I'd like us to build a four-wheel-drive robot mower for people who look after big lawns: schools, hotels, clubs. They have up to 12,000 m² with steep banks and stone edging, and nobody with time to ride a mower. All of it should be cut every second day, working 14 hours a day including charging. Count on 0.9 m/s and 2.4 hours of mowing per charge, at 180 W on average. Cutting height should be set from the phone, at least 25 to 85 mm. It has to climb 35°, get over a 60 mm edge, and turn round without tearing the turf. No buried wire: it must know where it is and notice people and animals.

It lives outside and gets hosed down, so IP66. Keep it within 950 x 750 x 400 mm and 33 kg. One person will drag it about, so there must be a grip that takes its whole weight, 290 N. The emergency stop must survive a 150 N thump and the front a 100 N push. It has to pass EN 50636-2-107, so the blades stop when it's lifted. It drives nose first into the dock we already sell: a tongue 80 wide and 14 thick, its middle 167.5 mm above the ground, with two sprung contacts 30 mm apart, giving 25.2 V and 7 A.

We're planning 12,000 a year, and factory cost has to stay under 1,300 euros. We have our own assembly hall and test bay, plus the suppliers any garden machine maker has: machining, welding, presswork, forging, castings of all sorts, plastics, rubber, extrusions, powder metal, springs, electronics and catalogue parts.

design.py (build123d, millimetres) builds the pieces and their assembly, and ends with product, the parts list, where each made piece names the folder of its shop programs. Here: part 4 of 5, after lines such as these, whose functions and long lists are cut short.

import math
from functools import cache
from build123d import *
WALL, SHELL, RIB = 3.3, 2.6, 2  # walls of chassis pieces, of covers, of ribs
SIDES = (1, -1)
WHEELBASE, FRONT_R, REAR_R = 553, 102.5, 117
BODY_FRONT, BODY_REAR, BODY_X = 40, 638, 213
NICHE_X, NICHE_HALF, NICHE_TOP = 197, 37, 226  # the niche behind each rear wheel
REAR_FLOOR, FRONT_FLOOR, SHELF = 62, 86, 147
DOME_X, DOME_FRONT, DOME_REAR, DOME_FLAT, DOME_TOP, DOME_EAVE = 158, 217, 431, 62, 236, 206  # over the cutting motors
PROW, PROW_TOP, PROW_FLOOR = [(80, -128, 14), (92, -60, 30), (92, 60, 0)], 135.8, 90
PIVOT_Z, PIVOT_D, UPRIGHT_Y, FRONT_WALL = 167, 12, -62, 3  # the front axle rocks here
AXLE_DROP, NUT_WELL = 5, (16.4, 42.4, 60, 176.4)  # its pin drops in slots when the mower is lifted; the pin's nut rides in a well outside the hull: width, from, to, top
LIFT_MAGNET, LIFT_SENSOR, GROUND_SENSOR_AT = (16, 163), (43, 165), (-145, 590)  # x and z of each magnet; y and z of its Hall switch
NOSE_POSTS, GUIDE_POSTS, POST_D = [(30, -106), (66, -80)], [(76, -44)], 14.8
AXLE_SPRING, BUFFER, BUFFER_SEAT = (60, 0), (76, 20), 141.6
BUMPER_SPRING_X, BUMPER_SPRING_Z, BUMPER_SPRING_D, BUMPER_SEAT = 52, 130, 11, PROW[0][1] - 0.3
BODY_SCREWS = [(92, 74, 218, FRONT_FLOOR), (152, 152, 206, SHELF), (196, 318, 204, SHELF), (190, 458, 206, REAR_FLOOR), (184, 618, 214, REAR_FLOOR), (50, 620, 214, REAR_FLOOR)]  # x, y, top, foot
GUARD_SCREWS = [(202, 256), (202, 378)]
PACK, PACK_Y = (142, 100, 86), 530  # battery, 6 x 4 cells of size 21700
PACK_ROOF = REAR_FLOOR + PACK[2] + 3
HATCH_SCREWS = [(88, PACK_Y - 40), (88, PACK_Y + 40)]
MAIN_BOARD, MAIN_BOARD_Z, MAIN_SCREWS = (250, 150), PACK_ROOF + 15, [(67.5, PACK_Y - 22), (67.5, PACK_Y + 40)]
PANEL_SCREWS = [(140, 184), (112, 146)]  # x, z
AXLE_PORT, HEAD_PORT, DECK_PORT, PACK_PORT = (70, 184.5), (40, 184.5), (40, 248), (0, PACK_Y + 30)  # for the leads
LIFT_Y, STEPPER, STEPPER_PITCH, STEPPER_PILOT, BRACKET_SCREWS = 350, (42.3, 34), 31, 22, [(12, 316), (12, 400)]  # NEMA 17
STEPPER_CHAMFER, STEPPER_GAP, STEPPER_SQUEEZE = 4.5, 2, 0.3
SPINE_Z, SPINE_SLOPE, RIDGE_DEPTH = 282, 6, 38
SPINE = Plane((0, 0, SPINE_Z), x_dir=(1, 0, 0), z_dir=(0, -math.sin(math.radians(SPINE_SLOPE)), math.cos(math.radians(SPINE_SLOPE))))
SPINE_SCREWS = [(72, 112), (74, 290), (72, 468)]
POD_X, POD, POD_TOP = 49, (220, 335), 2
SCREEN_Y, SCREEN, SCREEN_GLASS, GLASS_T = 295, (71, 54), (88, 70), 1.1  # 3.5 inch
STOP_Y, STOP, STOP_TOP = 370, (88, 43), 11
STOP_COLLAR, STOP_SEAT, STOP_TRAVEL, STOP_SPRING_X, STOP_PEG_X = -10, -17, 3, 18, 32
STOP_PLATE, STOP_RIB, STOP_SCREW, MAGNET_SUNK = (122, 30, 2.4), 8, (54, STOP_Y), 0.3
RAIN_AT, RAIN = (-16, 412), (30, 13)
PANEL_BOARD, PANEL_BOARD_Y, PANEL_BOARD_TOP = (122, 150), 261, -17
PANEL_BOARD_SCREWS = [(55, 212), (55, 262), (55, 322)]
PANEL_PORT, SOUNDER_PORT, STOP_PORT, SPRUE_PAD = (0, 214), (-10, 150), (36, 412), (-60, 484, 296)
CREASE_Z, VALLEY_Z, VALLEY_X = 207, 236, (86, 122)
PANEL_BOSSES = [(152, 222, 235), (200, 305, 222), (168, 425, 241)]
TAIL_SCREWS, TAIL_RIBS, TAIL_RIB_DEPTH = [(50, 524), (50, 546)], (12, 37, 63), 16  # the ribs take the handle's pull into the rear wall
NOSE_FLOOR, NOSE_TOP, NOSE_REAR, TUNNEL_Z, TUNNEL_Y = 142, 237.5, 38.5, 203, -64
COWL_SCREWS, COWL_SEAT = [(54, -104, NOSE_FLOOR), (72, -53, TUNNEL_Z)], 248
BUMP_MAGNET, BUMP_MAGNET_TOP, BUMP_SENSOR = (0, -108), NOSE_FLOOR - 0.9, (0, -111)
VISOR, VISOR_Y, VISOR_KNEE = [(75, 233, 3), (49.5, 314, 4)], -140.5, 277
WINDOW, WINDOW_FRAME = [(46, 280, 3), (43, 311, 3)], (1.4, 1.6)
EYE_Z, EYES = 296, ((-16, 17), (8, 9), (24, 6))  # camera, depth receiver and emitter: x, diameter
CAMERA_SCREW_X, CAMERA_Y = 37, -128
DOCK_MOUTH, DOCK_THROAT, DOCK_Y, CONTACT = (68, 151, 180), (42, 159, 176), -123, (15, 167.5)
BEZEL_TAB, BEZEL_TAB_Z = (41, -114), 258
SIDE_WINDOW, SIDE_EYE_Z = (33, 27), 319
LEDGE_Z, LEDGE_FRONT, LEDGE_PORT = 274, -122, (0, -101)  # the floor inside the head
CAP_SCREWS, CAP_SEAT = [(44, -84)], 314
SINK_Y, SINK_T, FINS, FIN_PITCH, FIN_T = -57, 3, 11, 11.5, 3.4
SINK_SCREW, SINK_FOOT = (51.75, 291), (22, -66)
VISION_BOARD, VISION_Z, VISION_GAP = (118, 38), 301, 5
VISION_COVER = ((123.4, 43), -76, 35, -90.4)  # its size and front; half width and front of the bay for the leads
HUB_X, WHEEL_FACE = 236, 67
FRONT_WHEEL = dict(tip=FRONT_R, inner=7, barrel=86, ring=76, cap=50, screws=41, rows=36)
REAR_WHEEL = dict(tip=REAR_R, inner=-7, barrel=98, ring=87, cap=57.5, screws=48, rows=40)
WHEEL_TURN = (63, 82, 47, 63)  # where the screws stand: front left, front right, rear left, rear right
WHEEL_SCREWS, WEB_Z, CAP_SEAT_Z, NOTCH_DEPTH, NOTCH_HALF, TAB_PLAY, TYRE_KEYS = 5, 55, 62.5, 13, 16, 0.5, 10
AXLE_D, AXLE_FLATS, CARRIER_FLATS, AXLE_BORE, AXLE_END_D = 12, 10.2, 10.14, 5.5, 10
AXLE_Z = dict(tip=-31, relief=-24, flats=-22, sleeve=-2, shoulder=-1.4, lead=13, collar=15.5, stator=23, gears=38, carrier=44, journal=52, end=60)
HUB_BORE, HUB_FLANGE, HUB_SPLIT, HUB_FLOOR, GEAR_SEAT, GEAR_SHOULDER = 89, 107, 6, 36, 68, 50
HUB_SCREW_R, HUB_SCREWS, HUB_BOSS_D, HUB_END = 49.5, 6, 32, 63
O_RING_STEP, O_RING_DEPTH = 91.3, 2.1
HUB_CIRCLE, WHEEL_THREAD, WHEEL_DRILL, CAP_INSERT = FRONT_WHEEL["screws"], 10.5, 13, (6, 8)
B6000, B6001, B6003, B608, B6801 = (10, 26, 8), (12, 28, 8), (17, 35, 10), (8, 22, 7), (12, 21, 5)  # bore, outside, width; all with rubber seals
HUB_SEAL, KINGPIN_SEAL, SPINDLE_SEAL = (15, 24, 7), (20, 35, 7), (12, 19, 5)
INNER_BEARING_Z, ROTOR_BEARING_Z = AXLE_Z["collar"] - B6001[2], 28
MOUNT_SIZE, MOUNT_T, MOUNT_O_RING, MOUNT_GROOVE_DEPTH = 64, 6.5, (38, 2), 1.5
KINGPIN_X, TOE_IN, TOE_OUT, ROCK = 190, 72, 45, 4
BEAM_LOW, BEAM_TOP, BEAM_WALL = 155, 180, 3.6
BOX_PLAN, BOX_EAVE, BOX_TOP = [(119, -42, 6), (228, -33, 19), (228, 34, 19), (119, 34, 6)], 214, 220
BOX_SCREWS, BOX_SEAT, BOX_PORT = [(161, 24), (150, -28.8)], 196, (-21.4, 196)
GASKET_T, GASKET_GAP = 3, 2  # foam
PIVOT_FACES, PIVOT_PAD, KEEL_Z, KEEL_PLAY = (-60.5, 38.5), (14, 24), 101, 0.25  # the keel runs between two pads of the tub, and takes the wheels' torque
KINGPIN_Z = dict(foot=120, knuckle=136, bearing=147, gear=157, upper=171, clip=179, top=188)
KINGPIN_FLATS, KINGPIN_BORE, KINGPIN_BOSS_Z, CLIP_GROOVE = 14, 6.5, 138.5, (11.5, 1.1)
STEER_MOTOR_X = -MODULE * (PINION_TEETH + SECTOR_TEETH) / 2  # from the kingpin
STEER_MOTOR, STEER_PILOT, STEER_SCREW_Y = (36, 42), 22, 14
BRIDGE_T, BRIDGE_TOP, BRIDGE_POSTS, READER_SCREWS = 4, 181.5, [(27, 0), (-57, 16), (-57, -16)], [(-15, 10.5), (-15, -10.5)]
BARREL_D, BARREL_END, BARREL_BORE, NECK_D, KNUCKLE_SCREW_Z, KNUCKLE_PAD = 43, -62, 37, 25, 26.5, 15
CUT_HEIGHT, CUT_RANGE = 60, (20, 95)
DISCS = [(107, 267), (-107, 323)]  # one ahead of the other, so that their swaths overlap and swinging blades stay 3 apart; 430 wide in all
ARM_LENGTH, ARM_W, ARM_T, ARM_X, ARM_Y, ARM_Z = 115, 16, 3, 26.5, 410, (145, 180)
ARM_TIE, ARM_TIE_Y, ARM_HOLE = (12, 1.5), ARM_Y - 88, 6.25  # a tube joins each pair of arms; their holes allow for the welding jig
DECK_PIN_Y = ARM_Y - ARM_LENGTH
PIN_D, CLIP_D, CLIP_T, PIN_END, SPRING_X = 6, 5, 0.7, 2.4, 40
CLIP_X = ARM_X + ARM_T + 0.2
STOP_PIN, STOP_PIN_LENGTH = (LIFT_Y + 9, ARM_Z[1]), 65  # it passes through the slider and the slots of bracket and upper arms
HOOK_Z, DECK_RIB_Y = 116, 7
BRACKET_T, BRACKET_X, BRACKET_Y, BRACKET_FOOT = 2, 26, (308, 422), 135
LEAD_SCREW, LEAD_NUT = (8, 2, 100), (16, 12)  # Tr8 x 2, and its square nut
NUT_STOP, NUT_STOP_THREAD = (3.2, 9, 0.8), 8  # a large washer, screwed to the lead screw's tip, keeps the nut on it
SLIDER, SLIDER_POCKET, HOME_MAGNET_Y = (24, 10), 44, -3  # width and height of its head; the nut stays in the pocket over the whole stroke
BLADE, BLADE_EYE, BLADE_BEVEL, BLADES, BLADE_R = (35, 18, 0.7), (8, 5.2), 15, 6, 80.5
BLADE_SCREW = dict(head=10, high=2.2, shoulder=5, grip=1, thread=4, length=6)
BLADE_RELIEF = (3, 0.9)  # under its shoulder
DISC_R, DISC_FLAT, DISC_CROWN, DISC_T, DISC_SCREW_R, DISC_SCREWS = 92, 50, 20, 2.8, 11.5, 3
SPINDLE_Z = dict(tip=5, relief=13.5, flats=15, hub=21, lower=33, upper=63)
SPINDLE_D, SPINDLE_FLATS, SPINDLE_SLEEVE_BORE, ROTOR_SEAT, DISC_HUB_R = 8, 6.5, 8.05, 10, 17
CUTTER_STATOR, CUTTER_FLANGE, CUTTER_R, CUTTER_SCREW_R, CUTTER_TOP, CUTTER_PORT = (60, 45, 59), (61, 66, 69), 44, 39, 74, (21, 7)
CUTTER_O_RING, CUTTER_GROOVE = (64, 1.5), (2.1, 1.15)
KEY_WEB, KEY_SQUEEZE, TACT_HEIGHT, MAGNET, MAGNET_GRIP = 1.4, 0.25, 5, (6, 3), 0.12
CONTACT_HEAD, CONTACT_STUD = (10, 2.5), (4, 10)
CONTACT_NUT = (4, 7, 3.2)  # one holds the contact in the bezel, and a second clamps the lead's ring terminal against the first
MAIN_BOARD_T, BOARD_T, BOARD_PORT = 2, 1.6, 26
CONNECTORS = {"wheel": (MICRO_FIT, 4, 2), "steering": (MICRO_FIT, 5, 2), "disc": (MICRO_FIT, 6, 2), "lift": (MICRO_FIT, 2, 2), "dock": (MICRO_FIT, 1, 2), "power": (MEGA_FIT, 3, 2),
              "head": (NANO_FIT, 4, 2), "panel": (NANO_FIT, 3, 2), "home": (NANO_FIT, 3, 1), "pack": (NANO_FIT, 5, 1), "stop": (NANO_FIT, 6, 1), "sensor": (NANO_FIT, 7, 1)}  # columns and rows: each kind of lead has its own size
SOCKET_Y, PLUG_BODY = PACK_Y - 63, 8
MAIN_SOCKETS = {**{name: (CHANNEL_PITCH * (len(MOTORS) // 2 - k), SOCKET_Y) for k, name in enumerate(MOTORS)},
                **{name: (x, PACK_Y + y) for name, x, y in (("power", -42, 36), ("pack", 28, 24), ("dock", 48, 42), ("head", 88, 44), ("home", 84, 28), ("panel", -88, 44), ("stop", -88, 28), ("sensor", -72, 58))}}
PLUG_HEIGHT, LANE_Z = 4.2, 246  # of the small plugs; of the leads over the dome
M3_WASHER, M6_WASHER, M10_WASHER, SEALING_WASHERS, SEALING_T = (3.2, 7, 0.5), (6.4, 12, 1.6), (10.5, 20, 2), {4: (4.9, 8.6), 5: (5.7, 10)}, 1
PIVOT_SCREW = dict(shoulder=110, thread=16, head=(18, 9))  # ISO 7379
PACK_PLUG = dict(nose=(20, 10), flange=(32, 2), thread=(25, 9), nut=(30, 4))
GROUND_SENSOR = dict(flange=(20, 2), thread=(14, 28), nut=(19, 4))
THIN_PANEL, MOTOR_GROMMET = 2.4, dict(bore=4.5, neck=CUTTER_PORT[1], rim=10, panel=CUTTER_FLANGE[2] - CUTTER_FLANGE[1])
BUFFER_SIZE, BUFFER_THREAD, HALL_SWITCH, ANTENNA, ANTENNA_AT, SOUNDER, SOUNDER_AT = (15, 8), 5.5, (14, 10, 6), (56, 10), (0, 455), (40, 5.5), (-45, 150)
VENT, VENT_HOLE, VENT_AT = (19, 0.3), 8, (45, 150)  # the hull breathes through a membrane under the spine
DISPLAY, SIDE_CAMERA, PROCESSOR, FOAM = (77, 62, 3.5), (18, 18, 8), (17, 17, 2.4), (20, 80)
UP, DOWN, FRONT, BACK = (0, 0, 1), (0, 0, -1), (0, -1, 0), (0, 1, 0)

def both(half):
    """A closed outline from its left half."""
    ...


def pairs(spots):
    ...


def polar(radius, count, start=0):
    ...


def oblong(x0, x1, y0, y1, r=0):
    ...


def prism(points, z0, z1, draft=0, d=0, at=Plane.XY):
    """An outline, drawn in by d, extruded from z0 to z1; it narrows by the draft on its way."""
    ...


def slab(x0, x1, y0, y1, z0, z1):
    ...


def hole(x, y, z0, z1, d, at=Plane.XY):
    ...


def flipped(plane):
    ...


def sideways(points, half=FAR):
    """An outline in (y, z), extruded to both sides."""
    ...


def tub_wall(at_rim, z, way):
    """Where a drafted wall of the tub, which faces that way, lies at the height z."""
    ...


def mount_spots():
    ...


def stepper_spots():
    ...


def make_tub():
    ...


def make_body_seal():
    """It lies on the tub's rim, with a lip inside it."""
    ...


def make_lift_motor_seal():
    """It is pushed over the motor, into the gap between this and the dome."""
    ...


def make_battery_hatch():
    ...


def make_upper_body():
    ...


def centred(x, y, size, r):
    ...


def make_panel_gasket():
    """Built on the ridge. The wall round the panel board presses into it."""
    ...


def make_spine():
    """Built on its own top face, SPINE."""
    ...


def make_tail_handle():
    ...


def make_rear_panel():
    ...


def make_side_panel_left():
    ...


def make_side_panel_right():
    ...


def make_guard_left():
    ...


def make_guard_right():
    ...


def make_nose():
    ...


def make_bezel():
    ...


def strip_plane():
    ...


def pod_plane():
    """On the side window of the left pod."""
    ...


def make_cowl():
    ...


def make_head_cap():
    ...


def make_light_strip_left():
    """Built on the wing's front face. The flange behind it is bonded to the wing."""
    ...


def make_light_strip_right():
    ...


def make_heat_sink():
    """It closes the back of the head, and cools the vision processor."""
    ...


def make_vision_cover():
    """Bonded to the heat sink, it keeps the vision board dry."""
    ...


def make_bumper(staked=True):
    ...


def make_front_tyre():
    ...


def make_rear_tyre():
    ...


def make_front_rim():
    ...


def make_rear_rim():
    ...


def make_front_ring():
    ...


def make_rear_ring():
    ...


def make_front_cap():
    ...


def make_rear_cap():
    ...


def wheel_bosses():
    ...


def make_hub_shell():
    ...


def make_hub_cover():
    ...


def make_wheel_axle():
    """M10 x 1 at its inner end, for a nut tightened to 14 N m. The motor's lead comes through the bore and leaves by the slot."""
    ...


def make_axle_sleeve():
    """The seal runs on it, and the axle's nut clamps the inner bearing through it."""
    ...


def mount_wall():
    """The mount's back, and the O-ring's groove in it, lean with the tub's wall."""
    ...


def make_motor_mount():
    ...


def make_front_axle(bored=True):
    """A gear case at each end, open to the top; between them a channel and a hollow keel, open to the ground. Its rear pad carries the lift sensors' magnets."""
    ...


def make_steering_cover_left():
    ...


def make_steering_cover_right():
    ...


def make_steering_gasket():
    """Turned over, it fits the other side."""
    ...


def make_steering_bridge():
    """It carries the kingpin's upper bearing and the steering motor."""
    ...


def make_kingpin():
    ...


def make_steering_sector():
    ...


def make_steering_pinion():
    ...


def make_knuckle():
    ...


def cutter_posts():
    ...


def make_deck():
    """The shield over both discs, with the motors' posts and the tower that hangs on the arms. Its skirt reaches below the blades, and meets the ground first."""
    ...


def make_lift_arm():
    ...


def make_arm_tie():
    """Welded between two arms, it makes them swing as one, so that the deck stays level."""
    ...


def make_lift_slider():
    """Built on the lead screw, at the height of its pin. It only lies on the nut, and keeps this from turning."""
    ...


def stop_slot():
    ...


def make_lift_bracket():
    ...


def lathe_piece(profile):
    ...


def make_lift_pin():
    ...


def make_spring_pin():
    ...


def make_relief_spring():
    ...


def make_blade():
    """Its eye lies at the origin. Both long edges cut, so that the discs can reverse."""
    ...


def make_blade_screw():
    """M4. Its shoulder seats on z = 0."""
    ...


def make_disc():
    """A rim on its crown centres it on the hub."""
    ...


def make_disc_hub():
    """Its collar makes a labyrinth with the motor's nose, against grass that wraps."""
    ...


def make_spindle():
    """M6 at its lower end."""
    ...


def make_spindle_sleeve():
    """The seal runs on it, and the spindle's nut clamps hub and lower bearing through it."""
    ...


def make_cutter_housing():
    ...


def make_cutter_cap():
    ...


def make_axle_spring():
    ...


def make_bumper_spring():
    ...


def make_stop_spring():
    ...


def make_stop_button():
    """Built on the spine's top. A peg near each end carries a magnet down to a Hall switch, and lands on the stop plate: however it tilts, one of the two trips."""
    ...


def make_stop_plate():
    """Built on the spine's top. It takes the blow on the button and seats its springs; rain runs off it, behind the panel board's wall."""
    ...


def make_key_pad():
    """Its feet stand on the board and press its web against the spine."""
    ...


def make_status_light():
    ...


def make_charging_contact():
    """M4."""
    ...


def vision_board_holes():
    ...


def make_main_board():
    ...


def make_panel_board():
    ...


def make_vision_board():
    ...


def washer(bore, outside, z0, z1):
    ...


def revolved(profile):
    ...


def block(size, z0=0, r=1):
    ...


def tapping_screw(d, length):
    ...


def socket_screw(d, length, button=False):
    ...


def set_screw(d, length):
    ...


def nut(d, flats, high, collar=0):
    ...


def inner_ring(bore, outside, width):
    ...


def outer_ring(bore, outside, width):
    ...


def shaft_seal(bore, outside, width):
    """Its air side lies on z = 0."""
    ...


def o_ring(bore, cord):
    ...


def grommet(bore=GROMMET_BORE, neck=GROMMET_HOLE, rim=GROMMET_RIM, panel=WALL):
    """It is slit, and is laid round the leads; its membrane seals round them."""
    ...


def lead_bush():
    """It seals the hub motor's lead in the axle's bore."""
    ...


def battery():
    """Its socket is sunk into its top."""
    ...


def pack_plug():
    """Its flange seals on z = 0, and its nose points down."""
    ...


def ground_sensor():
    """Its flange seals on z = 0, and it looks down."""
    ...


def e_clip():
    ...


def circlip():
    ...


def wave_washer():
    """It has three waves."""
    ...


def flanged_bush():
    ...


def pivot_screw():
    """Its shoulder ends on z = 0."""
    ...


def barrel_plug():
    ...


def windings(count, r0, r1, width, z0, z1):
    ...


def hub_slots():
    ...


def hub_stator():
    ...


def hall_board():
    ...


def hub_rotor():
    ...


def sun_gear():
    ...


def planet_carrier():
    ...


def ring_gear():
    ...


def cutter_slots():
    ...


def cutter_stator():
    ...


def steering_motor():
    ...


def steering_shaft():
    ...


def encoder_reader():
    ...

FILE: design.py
def stepper():
    """Its face lies on z = 0, and its screw points down."""
    (side, length), d = STEPPER, LEAD_SCREW[0]
    with BuildPart() as motor:
        Box(side, side, length, align=(Align.CENTER, Align.CENTER, Align.MIN))
        chamfer(motor.edges().filter_by(Axis.Z), STEPPER_CHAMFER)
        add(hole(0, 0, -2, 0, STEPPER_PILOT))
        add([hole(0, 0, -2, 7, d + 0.2), *(hole(x, y - LIFT_Y, 0, 4.5, 3) for x, y in stepper_spots())], mode=Mode.SUBTRACT)
    return motor.part


def lead_screw():
    """Its tip is tapped M3."""
    d, _, length = LEAD_SCREW
    with BuildPart() as screw:
        add(lathe_piece([(3.2, -length), (d / 2, 0.8 - length), (d / 2, 6.9)]))
        add(hole(0, 0, -length, NUT_STOP_THREAD - length, 3), mode=Mode.SUBTRACT)
    return screw.part


def lead_nut():
    side, high = LEAD_NUT
    with BuildPart() as part:
        add(block((side, side, high), r=1))
        add(hole(0, 0, 0, high, LEAD_SCREW[0]), mode=Mode.SUBTRACT)
    return part.part


def rubber_buffer():
    d, high = BUFFER_SIZE
    return revolved([(2, 0), (d / 2, 0), (d / 2, high - 1), (d / 2 - 1, high), (0, high), (0, BUFFER_THREAD), (2, BUFFER_THREAD)])


def front_camera():
    """Camera, depth receiver and emitter on one plate, built on the bezel's bosses, facing +z."""
    reach = CAMERA_Y - VISOR_Y - 2.4
    with BuildPart() as module:
        add(block((2 * CAMERA_SCREW_X + 9, 24, 1.6), -1.6, 2))
        add([prism(oblong(-29, 31, -11, 11, 2), 0, 5), *(lathe_piece([(d / 2 - 0.3, 5), (d / 2 - 0.3, reach + 1.6), (d / 4, reach + 1.6), (d / 8, reach + 2.1)]).moved(Pos(x, 0)) for x, d in EYES)])
        add([hole(s * CAMERA_SCREW_X, 0, -2, 0, 3.2) for s in SIDES], mode=Mode.SUBTRACT)
    return module.part


def side_camera():
    with BuildPart() as module:
        add([block(SIDE_CAMERA, -SHELL - SIDE_CAMERA[2]), lathe_piece([(7.4, -SHELL), (7.4, -GLASS_T - 0.6), (4, -GLASS_T - 0.6), (2, -GLASS_T - 0.2)])])
    return module.part


def pane(outline, z0):
    with BuildPart() as glass:
        add(prism(outline, z0, z0 + GLASS_T))
    return glass.part


def rain_sensor():
    with BuildPart() as sensor:
        add([block((*RAIN, 4), -8, 2), *(prism(centred(0, s * 2.6, (RAIN[0] - 8, 2), 0.9), -4, -3.2) for s in SIDES)])
    return sensor.part


def contacts(kind, play, z0):
    """A connector's silos, or with less play their pockets."""
    (_, pitch, _, high, _), columns, rows = CONNECTORS[kind]
    half = 0.42 * pitch - play
    return [slab(x - half, x + half, y - half, y + half, z0, high) for x in ((k - (columns - 1) / 2) * pitch for k in range(columns)) for y in ((k - (rows - 1) / 2) * pitch for k in range(rows))]


def socket(kind):
    (_, pitch, ends, high, _), columns, rows = CONNECTORS[kind]
    side = rows * pitch / 2 + 0.7
    with BuildPart() as housing:
        add([block((columns * pitch + ends, 2 * side, high), r=0.3), slab(-0.7, 0.7, side, side + 1.4, high - 3.9, high - 1.4)])
        add(contacts(kind, 0, 3), mode=Mode.SUBTRACT)
    return housing.part


def plug(kind):
    """Built in its socket. Its latch hooks under the socket's lug."""
    (_, pitch, _, top, _), columns, rows = CONNECTORS[kind]
    side = rows * pitch / 2 + 0.7
    with BuildPart() as housing:
        add([block((columns * pitch + 0.9, 2 * side - 0.4, PLUG_BODY), top, 0.3), *contacts(kind, 0.05, 3.2)])
        add(sideways([(side - 1, top + 2), (side + 1.5, top + 2), (side + 1.5, top - 3.95), (side + 0.7, top - 3.95), (side + 1.5, top - 5.9), (side + 2.4, top - 5.9), (side + 2.4, top + 7), (side + 1.5, top + 7), (side + 1.5, top + 3), (side - 1, top + 3)], 1.7))
    return housing.part


def kind_of(name):
    return name.split()[-1]


def on_board(shape, kind):
    """The sockets or the plugs of one kind."""
    return placed(shape(kind), [Pos(x, y, MAIN_BOARD_Z + MAIN_BOARD_T) for name, (x, y) in MAIN_SOCKETS.items() if kind_of(name) == kind])


def connector(kind, part):
    """The name of its piece."""
    return (part if kind == "wheel" else f"{kind} {part}").capitalize()


def aimed(at, way):
    """The place of a screw whose head points that way."""
    return Plane(at, z_dir=way).location


def sealed(places):
    """The places of screws that have a sealing washer under their heads."""
    return lifted(places, SEALING_T)


def placed(piece, places):
    return [place * piece for place in places]


def within(frames, *places):
    return [frame * place for frame in frames for place in places]


def lifted(frames, *heights):
    return within(frames, *(Pos(0, 0, z) for z in heights))


def spot(frame, x, y, z):
    return [round(v, 2) for v in (frame * Pos(x, y, z)).position]


def nth(k, *names, each=1):
    """The k-th set of copies of these pieces."""
    return [f"{name}-{(k - 1) * each + j + 1}" for name in names for j in range(each)]


def every(name, count):
    return nth(1, name, each=count)


def put(copies, way=None, travel=60):
    return {"put": [copies] if isinstance(copies, str) else copies, **({"from": list(way), "travel": travel} if way else {})}


def with_washers(name, count, way, travel, k=1):
    """Each screw comes with its sealing washer, whose lip grips the shank."""
    sets = zip(nth(k, name + " screw", each=count), nth(k, name + " washer", each=count))
    return [step for screw, ring in sets for step in group(screw.lower(), [put(screw), put(ring, [-v for v in way], 30)], way, travel)]


def group(name, steps, way, travel):
    """Built aside, then put in."""
    return [{"group": name, "steps": steps}, put("@" + name, way, travel)]


def rings(name, k):
    return nth(k, name + " inner ring", name + " outer ring")


def made(material, finish, **more):
    return {"material": material, "finish": finish, **more}


def unit(name, material, finish, grams, **more):
    return {"bought": name, "material": material, "finish": finish, "grams": grams, **more}


def thread(male, d, pitch, start, end):
    return {"male": male, "d": d, "pitch": pitch, "from": list(start), "to": list(end)}


def tapped(d, spots, z0, z1):
    return [thread(False, d, {3: 0.5, 4: 0.7, 5: 0.8}[d], (x, y, z0), (x, y, z1)) for x, y in spots]


def lead(d, corners, finish="black rubber"):
    """A cable through corners, bent round each at 3.3 diameters. A body's name among the corners holds for those after it."""
    body, points, stations = "frame", [], []
    for corner in corners:
        body = corner if isinstance(corner, str) else body
        points += [] if isinstance(corner, str) else [(body, Vector(corner))]
    ways = [(q - p).normalized() for (_, p), (_, q) in zip(points, points[1:])]
    for (body, p), a, b in zip(points, ways[:1] + ways, ways + ways[-1:]):
        reach = 3.3 * d * math.tan(math.radians(a.get_angle(b)) / 2)
        stations += [(body, p - a * reach, a), (body, p + b * reach, b)] if reach > 1 else [(body, p, (a + b).normalized())]
    return {"d": d, "finish": finish, "through": [[body, [round(v, 2) for v in p], [round(v, 3) for v in way]] for body, p, way in stations]}


def plugged(name, z, dx=0, dy=0):
    """The last two corners of a lead: over its plug on the main board, and down into it."""
    x, y = MAIN_SOCKETS[name]
    return [(x + dx, y + dy, z), (x + dx, y + dy, MAIN_BOARD_Z + MAIN_BOARD_T + CONNECTORS[kind_of(name)][0][3] + PLUG_BODY)]


def lane(x, z=LANE_Z):
    return [(x, DOME_FRONT - 24, z), (x, DOME_REAR - 30, z)]


def long_lane(x, z, name, dx=0):
    """Over the dome and the motors' leads to a socket at the back."""
    return [lane(x, z)[0], (x, DOME_REAR + 12, z), (x, PACK_Y - 40, z - 42), *plugged(name, z - 42, dx)]


def service_loop(x, z, name, reach, dx=0):
    """From behind the dome to a socket at the back, with the slack to plug it in while the top hangs 280 above."""
    return [(x, DOME_REAR + 12, z + 28), (x, PACK_Y - 48, z), (-reach, PACK_Y - 48, z), (-reach, MAIN_SOCKETS[name][1], z), *plugged(name, z, dx)]


if __name__ == "__main__":
    # Wheels count front left, front right, rear left, rear right; pairs count left, right
    hubs = [Plane((s * HUB_X, y, z), x_dir=(0, s, 0), z_dir=(s, 0, 0)).location for y, z in ((0, FRONT_R), (WHEELBASE, REAR_R)) for s in SIDES]
    wheels = [hub * Rot(0, 0, 90 + s * (turn - 90)) for hub, turn, s in zip(hubs, WHEEL_TURN, 2 * SIDES)]
    shells = wheels[:2] + within(wheels[2:], Rot(0, 0, -180 / WHEEL_SCREWS))
    kingpins = [Pos(s * KINGPIN_X, 0) * Rot(0, 0, 90 - 90 * s) for s in SIDES]
    knuckles, steering_motors = lifted(kingpins, FRONT_R), within(kingpins, Pos(STEER_MOTOR_X, 0))
    cutters = [Pos(x, y, CUT_HEIGHT) for x, y in DISCS]
    blades = within(cutters, *(Rot(0, 0, k * 360 / BLADES) * Pos(BLADE_R, 0) for k in range(BLADES)))
    top, vision = SPINE.location, Plane((0, SINK_Y - SINK_T - VISION_GAP - BOARD_T, VISION_Z), x_dir=(-1, 0, 0), z_dir=BACK).location
    pods = [pod_plane().location, Plane(flipped(pod_plane()).origin, x_dir=(-pod_plane().x_dir.X, pod_plane().x_dir.Y, 0), z_dir=flipped(pod_plane()).z_dir).location]
    strips = [strip_plane().location, Plane(flipped(strip_plane()).origin, x_dir=(strip_plane().x_dir.X, -strip_plane().x_dir.Y, -strip_plane().x_dir.Z), z_dir=flipped(strip_plane()).z_dir).location]
    pins = [aimed((0, y, z), (1, 0, 0)) for y, z in ((ARM_Y, ARM_Z[0]), (DECK_PIN_Y, ARM_Z[0]), (DECK_PIN_Y, ARM_Z[1]), (ARM_Y, ARM_Z[1]), (DECK_PIN_Y, HOOK_Z))]
    hooks = [[Vector(s * SPRING_X, ARM_Y, ARM_Z[1]), Vector(s * SPRING_X, DECK_PIN_Y, HOOK_Z)] for s in SIDES]

    pivot_nut_y, screw_tip = NUT_WELL[1] + 0.2, aimed((0, LIFT_Y, DOME_TOP - LEAD_SCREW[2]), DOWN)
    ridge = lambda x, y: top * Pos(x, y, -RIDGE_DEPTH)
    grommets = [*(aimed((x, y, DOME_TOP + WALL), UP) for x, y in pairs([DECK_PORT])), *(aimed((x, BODY_FRONT - 0.1, z), FRONT) for x, z in (*pairs([AXLE_PORT]), HEAD_PORT)), *(ridge(*port) for port in (PANEL_PORT, SOUNDER_PORT, STOP_PORT))]
    thin_grommets = [*(aimed((s * (BOX_PLAN[0][0] + 0.5), *BOX_PORT), (-s, 0, 0)) for s in SIDES), aimed((0, VISION_COVER[3], VISION_Z), FRONT)]
    magnets = [Pos(*BUMP_MAGNET, BUMP_MAGNET_TOP - MAGNET[1]), aimed((SLIDER[0] / 2, LIFT_Y + HOME_MAGNET_Y, STOP_PIN[1]), (-1, 0, 0)), *(top * Pos(s * STOP_PEG_X, STOP_Y, STOP_SEAT + STOP_TRAVEL + MAGNET_SUNK) for s in SIDES),
               *(aimed((x, PIVOT_FACES[1], z), FRONT) for x, z in pairs([LIFT_MAGNET]))]
    hall_switches = [Pos(*BUMP_SENSOR, NOSE_FLOOR + SHELL), aimed((BRACKET_X - BRACKET_T, LIFT_Y + HOME_MAGNET_Y, stop_slot()[1][1]), (-1, 0, 0)),
                     *(Plane((s * LIFT_MAGNET[0], *LIFT_SENSOR), x_dir=UP, z_dir=BACK).location for s in SIDES)]
    stop_switches = [top * aimed((s * STOP_PEG_X, STOP_Y, STOP_SEAT - STOP_PLATE[2]), DOWN) for s in SIDES]
    case_screw, small_screw = tapping_screw(4.2, 13), tapping_screw(2.9, 9.5)
    from_below = lambda spots: placed(case_screw, [aimed(p, DOWN) for p in spots])
    sealing = {d: washer(*size, 0, SEALING_T) for d, size in SEALING_WASHERS.items()}
    seats = {  # of the screws that pass into a dry room
        "Body": [aimed((x, y, z - WALL), DOWN) for x, y, z, _ in pairs(BODY_SCREWS)], "Spine": [top * aimed((x, y, -RIDGE_DEPTH - WALL), DOWN) for x, y in pairs(SPINE_SCREWS)],
        "Handle": [aimed((x, y, VALLEY_Z - WALL), DOWN) for x, y in pairs(TAIL_SCREWS)], "Side panel": [aimed((x, y, z - WALL), DOWN) for x, y, z in pairs(PANEL_BOSSES)],
        "Rear panel": [aimed((x, tub_wall(BODY_REAR - WALL, z - 4, 1), z), FRONT) for x, z in pairs(PANEL_SCREWS)], "Bracket": [Pos(x, y, DOME_TOP + WALL) for x, y in pairs(BRACKET_SCREWS)],
        "Bridge": within(kingpins, *(aimed((x, y, BEAM_LOW), DOWN) for x, y in BRIDGE_POSTS)), "Steering cover": [aimed((s * x, y, BOX_SEAT - WALL), DOWN) for s in SIDES for x, y in BOX_SCREWS],
        "Mount": [aimed((s * tub_wall(NICHE_X - WALL, z - 4, 1), y, z), (-s, 0, 0)) for s in SIDES for y, z in mount_spots()]}
    bearing_z = dict(hub=INNER_BEARING_Z, end=AXLE_Z["journal"], rotor=(ROTOR_BEARING_Z, ROTOR_BEARING_Z + B6801[2]), spindle=(SPINDLE_Z["lower"], SPINDLE_Z["upper"]))

    assembly = Compound(children=[
        make_tub(),  # Tub-1
        make_body_seal(),  # Body seal-1
        make_upper_body(),  # Upper body-1
        *placed(case_screw, sealed(seats["Body"])),  # Body screw
        *placed(sealing[4], seats["Body"]),  # Body washer
        top * make_spine(),  # Spine-1
        *placed(case_screw, sealed(seats["Spine"])),  # Spine screw
        *placed(sealing[4], seats["Spine"]),  # Spine washer
        make_tail_handle(),  # Tail handle-1
        *placed(case_screw, sealed(seats["Handle"])),  # Handle screw
        *placed(sealing[4], seats["Handle"]),  # Handle washer
        make_side_panel_left(),  # Left side panel-1
        make_side_panel_right(),  # Right side panel-1
        *placed(case_screw, sealed(seats["Side panel"])),  # Side panel screw
        *placed(sealing[4], seats["Side panel"]),  # Side panel washer
        make_rear_panel(),  # Rear panel-1
        *placed(case_screw, sealed(seats["Rear panel"])),  # Rear panel screw
        *placed(sealing[4], seats["Rear panel"]),  # Rear panel washer
        make_guard_left(),  # Left guard-1
        make_guard_right(),  # Right guard-1
        *from_below([(x, y, SHELF - WALL) for x, y in pairs(GUARD_SCREWS)]),  # Guard screw
        *placed(grommet(), grommets),  # Grommet
        *placed(grommet(panel=THIN_PANEL), thin_grommets),  # Thin grommet
        # battery and main board
        Pos(0, PACK_Y, REAR_FLOOR) * battery(),  # Battery-1
        Pos(*PACK_PORT, PACK_ROOF) * pack_plug(),  # Battery plug-1
        Pos(*PACK_PORT, PACK_ROOF + WALL) * nut(PACK_PLUG["thread"][0], *PACK_PLUG["nut"]),  # Battery plug nut-1
        *placed(block((*FOAM, PACK_ROOF - REAR_FLOOR - PACK[2])), [Pos(s * 45, PACK_Y, REAR_FLOOR + PACK[2]) for s in SIDES]),  # Foam pad
        make_battery_hatch(),  # Battery hatch-1
        *from_below([(x, y, REAR_FLOOR - WALL) for x, y in pairs(HATCH_SCREWS)]),  # Hatch screw
        Pos(0, PACK_Y, MAIN_BOARD_Z) * make_main_board(),  # Main board-1
        *on_board(socket, "wheel"),  # Socket
        *on_board(plug, "wheel"),  # Plug
        *on_board(socket, "steering"),  # Steering socket
        *on_board(plug, "steering"),  # Steering plug
        *on_board(socket, "disc"),  # Disc socket
        *on_board(plug, "disc"),  # Disc plug
        *on_board(socket, "lift"),  # Lift socket
        *on_board(plug, "lift"),  # Lift plug
        *on_board(socket, "dock"),  # Dock socket
        *on_board(plug, "dock"),  # Dock plug
        *on_board(socket, "power"),  # Power socket
        *on_board(plug, "power"),  # Power plug
        *on_board(socket, "head"),  # Head socket
        *on_board(plug, "head"),  # Head plug
        *on_board(socket, "panel"),  # Panel socket
        *on_board(plug, "panel"),  # Panel plug
        *on_board(socket, "home"),  # Home socket
        *on_board(plug, "home"),  # Home plug
        *on_board(socket, "pack"),  # Pack socket
        *on_board(plug, "pack"),  # Pack plug
        *on_board(socket, "stop"),  # Stop socket
        *on_board(plug, "stop"),  # Stop plug
        *on_board(socket, "sensor"),  # Sensor socket
        *on_board(plug, "sensor"),  # Sensor plug
        *placed(small_screw, [Pos(x, y, MAIN_BOARD_Z + MAIN_BOARD_T) for x, y in pairs(MAIN_SCREWS)]),  # Main board screw
        Pos(*GROUND_SENSOR_AT, REAR_FLOOR) * ground_sensor(),  # Ground sensor-1
        Pos(*GROUND_SENSOR_AT, REAR_FLOOR + WALL) * nut(GROUND_SENSOR["thread"][0], *GROUND_SENSOR["nut"]),  # Ground sensor nut-1
        # controls
        top * make_stop_button(),  # Stop button-1
        *placed(make_stop_spring(), [top * Pos(s * STOP_SPRING_X, STOP_Y, STOP_SEAT) for s in SIDES]),  # Stop spring
        top * make_stop_plate(),  # Stop plate-1
        *placed(case_screw, [top * aimed((x, y, STOP_SEAT - STOP_PLATE[2]), DOWN) for x, y in pairs([STOP_SCREW])]),  # Stop plate screw
        *placed(block(HALL_SWITCH), stop_switches),  # Stop switch
        ridge(0, 0) * make_panel_gasket(),  # Panel gasket-1
        top * make_key_pad(),  # Key pad-1
        top * make_status_light(),  # Status light-1
        top * Pos(0, SCREEN_Y) * block(DISPLAY, POD_TOP - SHELL - DISPLAY[2]),  # Display-1
        top * pane(centred(0, SCREEN_Y, SCREEN_GLASS, 5), POD_TOP - GLASS_T),  # Display glass-1
        top * Pos(*RAIN_AT) * rain_sensor(),  # Rain sensor-1
        top * Pos(0, PANEL_BOARD_Y, PANEL_BOARD_TOP - BOARD_T) * make_panel_board(),  # Panel board-1
        *placed(small_screw, [top * aimed((x, y, PANEL_BOARD_TOP - BOARD_T), DOWN) for x, y in pairs(PANEL_BOARD_SCREWS)]),  # Panel board screw
        ridge(*ANTENNA_AT) * lathe_piece([(ANTENNA[0] / 2, 0), (ANTENNA[0] / 2, 4), (ANTENNA[0] / 2 - 8, 4), (ANTENNA[0] / 2 - 8, ANTENNA[1])]),  # Antenna-1
        ridge(*SOUNDER_AT) * lathe_piece([(SOUNDER[0] / 2 - 3.5, 0), (SOUNDER[0] / 2, 3), (SOUNDER[0] / 2, SOUNDER[1])]),  # Sounder-1
        ridge(*VENT_AT) * lathe_piece([(VENT[0] / 2, 0), (VENT[0] / 2, VENT[1])]),  # Vent-1
        # nose and head
        make_nose(),  # Nose-1
        *from_below([(x, y, NOSE_FLOOR - WALL) for x, y in pairs(NOSE_POSTS)]),  # Nose screw
        make_cowl(),  # Cowl-1
        *from_below([(x, y, COWL_SEAT - WALL) for x, y, _ in pairs(COWL_SCREWS)]),  # Cowl screw
        make_head_cap(),  # Head cap-1
        *from_below([(x, y, CAP_SEAT - WALL) for x, y in pairs(CAP_SCREWS)]),  # Head cap screw
        make_bezel(),  # Bezel-1
        *from_below([(x, y, BEZEL_TAB_Z - SHELL) for x, y in pairs([BEZEL_TAB])]),  # Bezel screw
        Plane.XZ.location * pane(both(WINDOW), -VISOR_Y),  # Front window-1
        Pos(0, CAMERA_Y, EYE_Z) * Plane.XZ.location * front_camera(),  # Front camera-1
        *placed(small_screw, [aimed((s * CAMERA_SCREW_X, CAMERA_Y + 1.6, EYE_Z), BACK) for s in SIDES]),  # Camera screw
        *placed(pane(centred(0, 0, SIDE_WINDOW, 2), -GLASS_T), pods),  # Side window
        *placed(side_camera(), pods),  # Side camera
        strips[0] * make_light_strip_left(),  # Left light strip-1
        strips[1] * make_light_strip_right(),  # Right light strip-1
        *placed(block((66, 8, 1.6), -SHELL - 3), [strip * Pos(s * 40, 8) for strip, s in zip(strips, SIDES)]),  # Lamp strip
        *placed(make_charging_contact(), [aimed((x, DOCK_Y, z), FRONT) for x, z in pairs([CONTACT])]),  # Charging contact
        *placed(nut(*CONTACT_NUT), [aimed((x, DOCK_Y + RIB + 0.4 + k * CONTACT_NUT[2], z), BACK) for k in range(2) for x, z in pairs([CONTACT])]),  # Contact nut
        make_heat_sink(),  # Heat sink-1
        *placed(washer(*M3_WASHER[:2], 0, M3_WASHER[2]), [aimed((x, y, LEDGE_Z - SHELL), DOWN) for x, y in pairs([SINK_FOOT])]),  # Heat sink washer
        *placed(socket_screw(3, 8), [aimed((x, y, LEDGE_Z - SHELL - M3_WASHER[2]), DOWN) for x, y in pairs([SINK_FOOT])]),  # Heat sink screw
        vision * make_vision_board(),  # Vision board-1
        vision * block(PROCESSOR, BOARD_T, 0.3),  # Vision processor-1
        *placed(socket_screw(3, 6), [vision * aimed((x, y, 0), DOWN) for x, y in vision_board_holes()]),  # Vision board screw
        make_vision_cover(),  # Vision cover-1
        # bumper
        make_bumper(),  # Bumper-1
        *placed(make_bumper_spring(), [aimed((s * BUMPER_SPRING_X, BUMPER_SEAT, BUMPER_SPRING_Z), FRONT) for s in SIDES]),  # Bumper spring
        *placed(lathe_piece([(MAGNET[0] / 2, 0), (MAGNET[0] / 2, MAGNET[1])]), magnets),  # Magnet
        *placed(block(HALL_SWITCH), hall_switches),  # Hall switch
        # front axle and steering
        make_front_axle(),  # Front axle-1
        *placed(flanged_bush(), [aimed((0, y, PIVOT_Z), way) for y, way in zip(PIVOT_FACES, (FRONT, BACK))]),  # Pivot bush
        aimed((0, pivot_nut_y, PIVOT_Z), FRONT) * pivot_screw(),  # Pivot screw-1
        aimed((0, pivot_nut_y - PIVOT_SCREW["shoulder"], PIVOT_Z), BACK) * washer(13, 24, 0, 2.5),  # Pivot head washer-1
        Plane((0, pivot_nut_y, PIVOT_Z), x_dir=UP, z_dir=BACK).location * nut(10, 16, 8.4, 3),  # Pivot nut-1
        *placed(make_axle_spring(), [Pos(x, y, PROW_FLOOR + WALL) for x, y in pairs([AXLE_SPRING])]),  # Axle spring
        *placed(rubber_buffer(), [Pos(x, y, BUFFER_SEAT) for x, y in pairs([BUFFER])]),  # Buffer
        *placed(socket_screw(4, 8), [aimed((x, y, BUFFER_SEAT - WALL), DOWN) for x, y in pairs([BUFFER])]),  # Buffer screw
        *placed(make_kingpin(), kingpins),  # Kingpin
        *placed(shaft_seal(*KINGPIN_SEAL), lifted(kingpins, KINGPIN_BOSS_Z + 0.5)),  # Kingpin seal
        *placed(inner_ring(*B6003), lifted(kingpins, KINGPIN_Z["bearing"])),  # Lower kingpin inner ring
        *placed(outer_ring(*B6003), lifted(kingpins, KINGPIN_Z["bearing"])),  # Lower kingpin outer ring
        *placed(inner_ring(*B6001), lifted(kingpins, KINGPIN_Z["upper"])),  # Upper kingpin inner ring
        *placed(outer_ring(*B6001), lifted(kingpins, KINGPIN_Z["upper"])),  # Upper kingpin outer ring
        *placed(circlip(), lifted(kingpins, KINGPIN_Z["clip"] + 0.05)),  # Circlip
        *placed(make_steering_sector(), kingpins),  # Steering sector
        *placed(make_steering_pinion(), steering_motors),  # Steering pinion
        *placed(make_steering_bridge(), kingpins),  # Steering bridge
        *placed(socket_screw(4, 25), sealed(seats["Bridge"])),  # Bridge screw
        *placed(sealing[4], seats["Bridge"]),  # Bridge washer
        *placed(steering_motor(), steering_motors),  # Steering motor
        *placed(steering_shaft(), steering_motors),  # Steering motor shaft
        *placed(socket_screw(3, 8), within(steering_motors, *(aimed((0, s * STEER_SCREW_Y, KINGPIN_Z["upper"]), DOWN) for s in SIDES))),  # Steering motor screw
        *placed(washer(B6001[0] + 0.05, 20, BRIDGE_TOP + 0.5, BRIDGE_TOP + 5.5), kingpins),  # Encoder ring
        *placed(encoder_reader(), kingpins),  # Encoder reader
        *placed(socket_screw(3, 10), within(kingpins, *(Pos(x, y, BRIDGE_TOP + 4) for x, y in READER_SCREWS))),  # Encoder screw
        *placed(make_steering_gasket(), [Pos(0, 0, BEAM_TOP), Pos(0, 0, BEAM_TOP + GASKET_T) * Rot(0, 180, 0)]),  # Steering gasket
        make_steering_cover_left(),  # Left steering cover-1
        make_steering_cover_right(),  # Right steering cover-1
        *placed(case_screw, sealed(seats["Steering cover"])),  # Steering cover screw
        *placed(sealing[4], seats["Steering cover"]),  # Steering cover washer
        *placed(make_knuckle(), knuckles),  # Knuckle
        *placed(set_screw(5, 8), within(knuckles, *(aimed((0, s * KNUCKLE_PAD, KNUCKLE_SCREW_Z), (0, s, 0)) for s in SIDES))),  # Knuckle screw
        *placed(barrel_plug(), within(knuckles, aimed((BARREL_END, 0, 0), (-1, 0, 0)))),  # Barrel plug
        # hub motors
        *placed(make_motor_mount(), hubs[2:]),  # Motor mount
        *placed(o_ring(*MOUNT_O_RING), lifted(within(hubs[2:], mount_wall().location), -MOUNT_GROOVE_DEPTH / 2)),  # Mount O-ring
        *placed(socket_screw(5, 12, True), sealed(seats["Mount"])),  # Mount screw
        *placed(sealing[5], seats["Mount"]),  # Mount washer
        *placed(make_wheel_axle(), hubs),  # Wheel axle
        *placed(make_axle_sleeve(), hubs),  # Axle sleeve
        *placed(washer(*M10_WASHER[:2], 0, M10_WASHER[2]), lifted(hubs, AXLE_Z["flats"] - 0.2 - M10_WASHER[2])),  # Axle washer
        *placed(nut(AXLE_END_D, 16, 5), within(hubs, aimed((0, 0, AXLE_Z["flats"] - 0.2 - M10_WASHER[2]), DOWN))),  # Axle nut
        *placed(lead_bush(), lifted(hubs, AXLE_Z["tip"])),  # Lead bush
        *placed(hub_stator(), hubs),  # Hub stator
        *placed(windings(*hub_slots()), hubs),  # Hub winding
        *placed(hall_board(), hubs),  # Hub Hall sensors
        *placed(hub_rotor(), hubs),  # Hub rotor
        *placed(inner_ring(*B6801), lifted(hubs, *bearing_z["rotor"])),  # Rotor inner ring
        *placed(outer_ring(*B6801), lifted(hubs, *bearing_z["rotor"])),  # Rotor outer ring
        *placed(sun_gear(), hubs),  # Sun gear
        *placed(planet_carrier(), hubs),  # Planet carrier
        *placed(ring_gear(), hubs),  # Ring gear
        *placed(make_hub_cover(), shells),  # Hub cover
        *placed(shaft_seal(*HUB_SEAL), lifted(hubs, 0.2)),  # Hub seal
        *placed(inner_ring(*B6001), lifted(hubs, bearing_z["hub"])),  # Hub cover inner ring
        *placed(outer_ring(*B6001), lifted(hubs, bearing_z["hub"])),  # Hub cover outer ring
        *placed(o_ring(HUB_BORE - 0.5, 1.5), lifted(hubs, HUB_SPLIT + O_RING_DEPTH / 2)),  # Hub O-ring
        *placed(make_hub_shell(), shells),  # Hub shell
        *placed(inner_ring(*B6000), lifted(hubs, bearing_z["end"])),  # Hub shell inner ring
        *placed(outer_ring(*B6000), lifted(hubs, bearing_z["end"])),  # Hub shell outer ring
        *placed(socket_screw(3, 8), within(shells, *(aimed((x, y, HUB_SPLIT - WALL), DOWN) for x, y in polar(HUB_SCREW_R, HUB_SCREWS, 15)))),  # Hub screw
        # wheels
        *placed(make_front_rim(), wheels[:2]),  # Front rim
        *placed(make_rear_rim(), wheels[2:]),  # Rear rim
        *placed(make_front_tyre(), wheels[:2]),  # Front tyre
        *placed(make_rear_tyre(), wheels[2:]),  # Rear tyre
        *placed(make_front_ring(), wheels[:2]),  # Front wheel ring
        *placed(make_rear_ring(), wheels[2:]),  # Rear wheel ring
        *placed(make_front_cap(), wheels[:2]),  # Front wheel cap
        *placed(make_rear_cap(), wheels[2:]),  # Rear wheel cap
        *placed(socket_screw(5, 16, True), [wheel * Pos(x, y, CAP_SEAT_Z) for wheel, size in zip(wheels, 2 * [FRONT_WHEEL] + 2 * [REAR_WHEEL]) for x, y in polar(size["screws"], WHEEL_SCREWS)]),  # Wheel screw
        *placed(socket_screw(5, 12, True), within(shells[2:], *(Pos(x, y, WEB_Z + WALL) for x, y in wheel_bosses()))),  # Rim screw
        *placed(washer(5, CAP_INSERT[0], -CAP_INSERT[1], 0), within(wheels[2:], *(Pos(x, y, WEB_Z + WALL) for x, y in polar(REAR_WHEEL["screws"], WHEEL_SCREWS)))),  # Cap insert
        # lift
        make_lift_bracket(),  # Lift bracket-1
        *placed(revolved([(2, -0.9), (2.7, -0.9), (2.7, 0), (3.95, 0), (3.95, 2), (2, 2)]), [aimed((x, y, DOME_TOP - BRACKET_T), DOWN) for x, y in pairs(BRACKET_SCREWS)]),  # Clinch nut
        *placed(socket_screw(4, 10, True), sealed(seats["Bracket"])),  # Bracket screw
        *placed(sealing[4], seats["Bracket"]),  # Bracket washer
        Pos(0, LIFT_Y, DOME_TOP) * stepper(),  # Lift motor-1
        make_lift_motor_seal(),  # Lift motor seal-1
        Pos(0, LIFT_Y, DOME_TOP) * lead_screw(),  # Lift screw-1
        *placed(socket_screw(3, 6), [aimed((x, y, DOME_TOP - BRACKET_T), DOWN) for x, y in stepper_spots()]),  # Lift motor screw
        Pos(0, LIFT_Y, STOP_PIN[1]) * make_lift_slider(),  # Lift slider-1
        Pos(0, LIFT_Y, STOP_PIN[1] - SLIDER[1] / 2 - RIB - LEAD_NUT[1]) * lead_nut(),  # Lift nut-1
        screw_tip * washer(*NUT_STOP[:2], 0, NUT_STOP[2]),  # Nut stop washer-1
        screw_tip * Pos(0, 0, NUT_STOP[2]) * socket_screw(3, 6),  # Nut stop screw-1
        *placed(make_lift_arm(), [Plane((s * (ARM_X + ARM_T / 2) - ARM_T / 2, ARM_Y - ARM_LENGTH / 2, z), x_dir=BACK, z_dir=(1, 0, 0)).location for z in ARM_Z[::-1] for s in SIDES]),  # Lift arm
        *placed(make_arm_tie(), [aimed((0, ARM_TIE_Y, z), (1, 0, 0)) for z in ARM_Z[::-1]]),  # Arm tie
        *placed(make_lift_pin(), pins[:3]),  # Lift pin
        *placed(make_spring_pin(), pins[3:]),  # Spring pin
        aimed((-STOP_PIN_LENGTH / 2, *STOP_PIN), (1, 0, 0)) * lathe_piece([(2.5, 0), (PIN_D / 2, 1), (PIN_D / 2, STOP_PIN_LENGTH - 1), (2.5, STOP_PIN_LENGTH)]),  # Stop pin-1
        *placed(e_clip(), [Plane((s * (CLIP_X + 0.025), pin.position.Y, pin.position.Z), x_dir=DOWN, z_dir=(s, 0, 0)).location for pin in pins for s in SIDES]),  # E-clip
        *placed(make_relief_spring(), [aimed(a + (b - a).normalized() * CLIP_D / 2, b - a) for a, b in hooks]),  # Relief spring
        # deck
        make_deck(),  # Deck-1
        *placed(make_cutter_housing(), cutters),  # Cutter housing

        *placed(o_ring(*CUTTER_O_RING), lifted(cutters, CUTTER_FLANGE[1] - CUTTER_GROOVE[1] / 2)),  # Cutter O-ring
        *placed(make_cutter_cap(), cutters),  # Cutter cap
        *placed(grommet(**MOTOR_GROMMET), within(cutters, Pos(0, -CUTTER_PORT[0], CUTTER_FLANGE[2]))),  # Cutter grommet
        *placed(socket_screw(3, 8), within(cutters, *(Pos(x, y, CUTTER_FLANGE[2]) for x, y in polar(CUTTER_SCREW_R, 3, 30)))),  # Cutter cap screw
        *placed(tapping_screw(4.2, 19), [Pos(x, y, CUT_HEIGHT + CUTTER_FLANGE[2]) for x, y in cutter_posts()]),  # Cutter screw
        *placed(cutter_stator(), cutters),  # Cutter stator
        *placed(windings(*cutter_slots()), cutters),  # Cutter winding
        *placed(washer(ROTOR_SEAT - 0.03, 29, *CUTTER_STATOR[1:]), cutters),  # Cutter rotor
        *placed(make_spindle(), cutters),  # Spindle
        *placed(inner_ring(*B608), lifted(cutters, *bearing_z["spindle"])),  # Spindle inner ring
        *placed(outer_ring(*B608), lifted(cutters, *bearing_z["spindle"])),  # Spindle outer ring
        *placed(wave_washer(), lifted(cutters, SPINDLE_Z["upper"] + B608[2])),  # Wave washer
        *placed(shaft_seal(*SPINDLE_SEAL), lifted(cutters, SPINDLE_Z["lower"] - SPINDLE_SEAL[2] - 1.5)),  # Spindle seal
        *placed(make_spindle_sleeve(), cutters),  # Spindle sleeve
        *placed(make_disc_hub(), cutters),  # Disc hub
        *placed(washer(*M6_WASHER[:2], 0, M6_WASHER[2]), lifted(cutters, SPINDLE_Z["flats"] - M6_WASHER[2])),  # Spindle washer
        *placed(nut(6, 10, 5.2, 1.8), within(cutters, aimed((0, 0, SPINDLE_Z["flats"] - M6_WASHER[2]), DOWN))),  # Spindle nut
        *placed(make_disc(), cutters),  # Disc
        *placed(socket_screw(4, 8), within(cutters, *(aimed((x, y, SPINDLE_Z["flats"] - WALL), DOWN) for x, y in polar(DISC_SCREW_R, DISC_SCREWS)))),  # Disc screw
        *placed(washer(4, 5, -6, 0), within(blades, aimed((0, 0, BLADE_SCREW["grip"]), DOWN))),  # Blade insert
        *placed(make_blade(), blades),  # Blade
        *placed(make_blade_screw(), within(blades, aimed((0, 0, BLADE_SCREW["grip"]), DOWN))),  # Blade screw
    ])

    ORANGE, GREY, DARK, BLACK = "#f4571c plastic", "#4c4f4c plastic", "#38393b plastic", "#1b1c1e plastic"
    CASTING, COATED = made("aluminium A380", "aluminium"), made("aluminium A380", "#2a2b2d paint")
    HUB_MOTOR, REDUCER = "frameless outer-rotor brushless motor 87 x 12, 21.6 V, 0.55 N m, 80 W, with Hall sensors", "two-stage planetary reducer set 68 x 14, 18 : 1, module 0.5, suns 32 and 40, ring 120, 20 N m"
    CUTTING_MOTOR, STEERING_MOTOR = "frameless brushless motor 60 x 14, 21.6 V, 180 W, 0.62 N m at 2800 rpm, 10.5 A, with Hall sensors", "brushless planetary gear motor 36 mm, 21.6 V, 51 : 1, 2.5 N m, 50 rpm, with Hall sensors"
    LIFT_MOTOR, ENCODER = "lead screw stepper motor 17 x 34, Tr8 x 2, 100 long, 1.3 A, with a shaft seal, tip tapped M3", "absolute magnetic ring encoder, bore 12, 14 bit, 5 V"
    made_pieces = {
        "Tub": made("PP-GF30", BLACK), "Body seal": made("foam", "black foam"), "Lift motor seal": made("silicone", "black rubber"), "Steering gasket": made("foam", "black foam"), "Panel gasket": made("foam", "black foam"),
        "Upper body": made("PC-ABS", DARK), "Spine": made("PC-ABS", GREY), "Tail handle": made("PP-GF30", GREY),
        "Left side panel": made("ASA", ORANGE), "Right side panel": made("ASA", ORANGE), "Rear panel": made("PC-ABS", DARK), "Left guard": made("PP-GF30", DARK), "Right guard": made("PP-GF30", DARK),
        "Battery hatch": made("PP-GF30", BLACK), "Stop button": made("PC-ABS", "#e01a1e plastic"), "Stop plate": made("PC-ABS", BLACK), "Key pad": made("silicone", "#3c3e3e rubber"), "Status light": made("PC", "#8b908c plastic"),
        "Nose": made("PC-ABS", BLACK), "Cowl": made("ASA", ORANGE), "Head cap": made("ASA", ORANGE), "Bezel": made("PC-ABS", BLACK), "Vision cover": made("PC-ABS", BLACK), "Left light strip": made("PC", "#b9b6ad plastic"), "Right light strip": made("PC", "#b9b6ad plastic"),
        "Bumper": made("PP-GF30", DARK, set=True), "Left steering cover": made("PA6-GF30", DARK), "Right steering cover": made("PA6-GF30", DARK), "Deck": made("PP-GF30", BLACK), "Disc": made("PA6-GF30", BLACK),
        "Front rim": made("PA6-GF30", BLACK), "Rear rim": made("PA6-GF30", BLACK), "Front tyre": made("rubber NR", "#2e2f31 rubber"), "Rear tyre": made("rubber NR", "#2e2f31 rubber"),
        "Front wheel ring": made("ASA", ORANGE), "Rear wheel ring": made("ASA", ORANGE), "Front wheel cap": made("PA6-GF30", DARK), "Rear wheel cap": made("PA6-GF30", DARK),
        "Heat sink": {**COATED, "threads": tapped(3, pairs([SINK_FOOT]), LEDGE_Z, LEDGE_Z + 5)}, "Front axle": COATED, "Knuckle": COATED, "Motor mount": COATED, "Hub shell": COATED, "Hub cover": COATED,
        "Steering bridge": CASTING, "Cutter housing": CASTING, "Cutter cap": CASTING, "Disc hub": made("aluminium 6061-T6", "aluminium"),
        "Wheel axle": made("stainless steel 303", "stainless steel", threads=[thread(True, AXLE_END_D, 1, (0, 0, AXLE_Z["tip"]), (0, 0, AXLE_Z["relief"]))]), "Axle sleeve": made("stainless steel 303", "stainless steel"), "Kingpin": made("stainless steel 303", "stainless steel"),
        "Spindle": made("stainless steel 303", "stainless steel", threads=[thread(True, 6, 1, (0, 0, SPINDLE_Z["tip"]), (0, 0, SPINDLE_Z["relief"]))]), "Spindle sleeve": made("stainless steel 303", "stainless steel"),
        "Lift pin": made("stainless steel 303", "stainless steel"), "Spring pin": made("stainless steel 303", "stainless steel"), "Steering sector": made("sintered steel", "steel"), "Steering pinion": made("sintered steel", "steel"),
        "Lift slider": made("acetal (POM)", BLACK), "Lift arm": made("stainless steel 304", "stainless steel"), "Arm tie": made("stainless steel 304", "stainless steel"), "Lift bracket": made("galvanised steel DX51D", "zinc steel"), "Blade": made("stainless steel 420", "stainless steel"),
        "Blade screw": made("stainless steel 304", "stainless steel", threads=[thread(True, 4, 0.7, (0, 0, -BLADE_SCREW["length"]), (0, 0, -BLADE_RELIEF[1]))]),
        "Charging contact": made("brass C260", "nickel", threads=[thread(True, 4, 0.7, (0, 0, -CONTACT_STUD[1]), (0, 0, -1.5))]),
        **{name + " spring": made("stainless steel 304", "stainless steel") for name in ("Axle", "Bumper", "Stop", "Relief")},
        **{name + " board": made("FR4", "green") for name in ("Main", "Panel", "Vision")}}
    # Seals and gaskets of foam are closed-cell EPDM. The axles' thin nuts and the machine screws of wheels, knuckles, motors, lead screw, discs and blades carry a patch of thread locker, which is not drawn
    standard = {
        "TAPPING 4.2x13": ["Body screw", "Spine screw", "Handle screw", "Side panel screw", "Rear panel screw", "Guard screw", "Hatch screw", "Nose screw", "Cowl screw", "Head cap screw", "Bezel screw", "Steering cover screw", "Stop plate screw"],
        "TAPPING 4.2x19": ["Cutter screw"], "TAPPING 2.9x9.5": ["Main board screw", "Panel board screw", "Camera screw"], "ISO4762 M3x6": ["Lift motor screw", "Nut stop screw", "Vision board screw"], "ISO4762 M3x10": ["Encoder screw"],
        "ISO4762 M3x8": ["Heat sink screw", "Steering motor screw", "Hub screw", "Cutter cap screw"], "ISO4762 M4x8": ["Buffer screw", "Disc screw"], "ISO4762 M4x25": ["Bridge screw"],
        "ISO7380 M4x10": ["Bracket screw"], "ISO7380 M5x12": ["Mount screw", "Rim screw"], "INSERT M5x8": ["Cap insert"], "ISO4026 M5x8": ["Knuckle screw"], "ISO4032 M4": ["Contact nut"], "ISO4035 M10x1": ["Axle nut"], "ISO7040 M6": ["Spindle nut"], "ISO7040 M10": ["Pivot nut"],
        "ISO7089 M3": ["Heat sink washer"], "ISO7089 M6": ["Spindle washer"], "ISO7089 M12": ["Pivot head washer"], "CLINCH M4": ["Clinch nut"], "INSERT M4x6": ["Blade insert"], "DIN6799 5": ["E-clip"], "ISO2338 6x65": ["Stop pin"], "MAGNET 6x3": ["Magnet"], "ORING 38x2": ["Mount O-ring"], "ORING 64x1.5": ["Cutter O-ring"], "ORING 88.5x1.5": ["Hub O-ring"],
        **{f"BEARING {size}-2RS": [f"{name} {side} ring" for name in names for side in ("inner", "outer")]
           for size, names in {"6000": ["Hub shell"], "6001": ["Hub cover", "Upper kingpin"], "6003": ["Lower kingpin"], "6801": ["Rotor"], "608": ["Spindle"]}.items()}}
    pieces = {
        **{name: {"folder": name.lower().replace(" ", "_"), **entry} for name, entry in made_pieces.items()},
        **{name: {"bought": size} for size, names in standard.items() for name in names},
        **{name + " washer": unit("self-centring bonded sealing washer M{} {} x {} x 1, stainless with an nbr lip".format(d, *SEALING_WASHERS[d]), "stainless steel 304", "stainless steel", 0.3) for name in seats for d in [5 if name == "Mount" else 4]},
        "Axle washer": unit("bonded sealing washer M10 10.5 x 20 x 2, stainless with an nbr lip", "stainless steel 304", "stainless steel", 3.2),
        "Lead bush": unit("silicone cable bush 5.5 x 4.5 x 8 with a flange", "silicone", "black rubber", 0.2),
        "Wheel screw": {"bought": "ISO7380 M5x16", "finish": "blackened steel"},
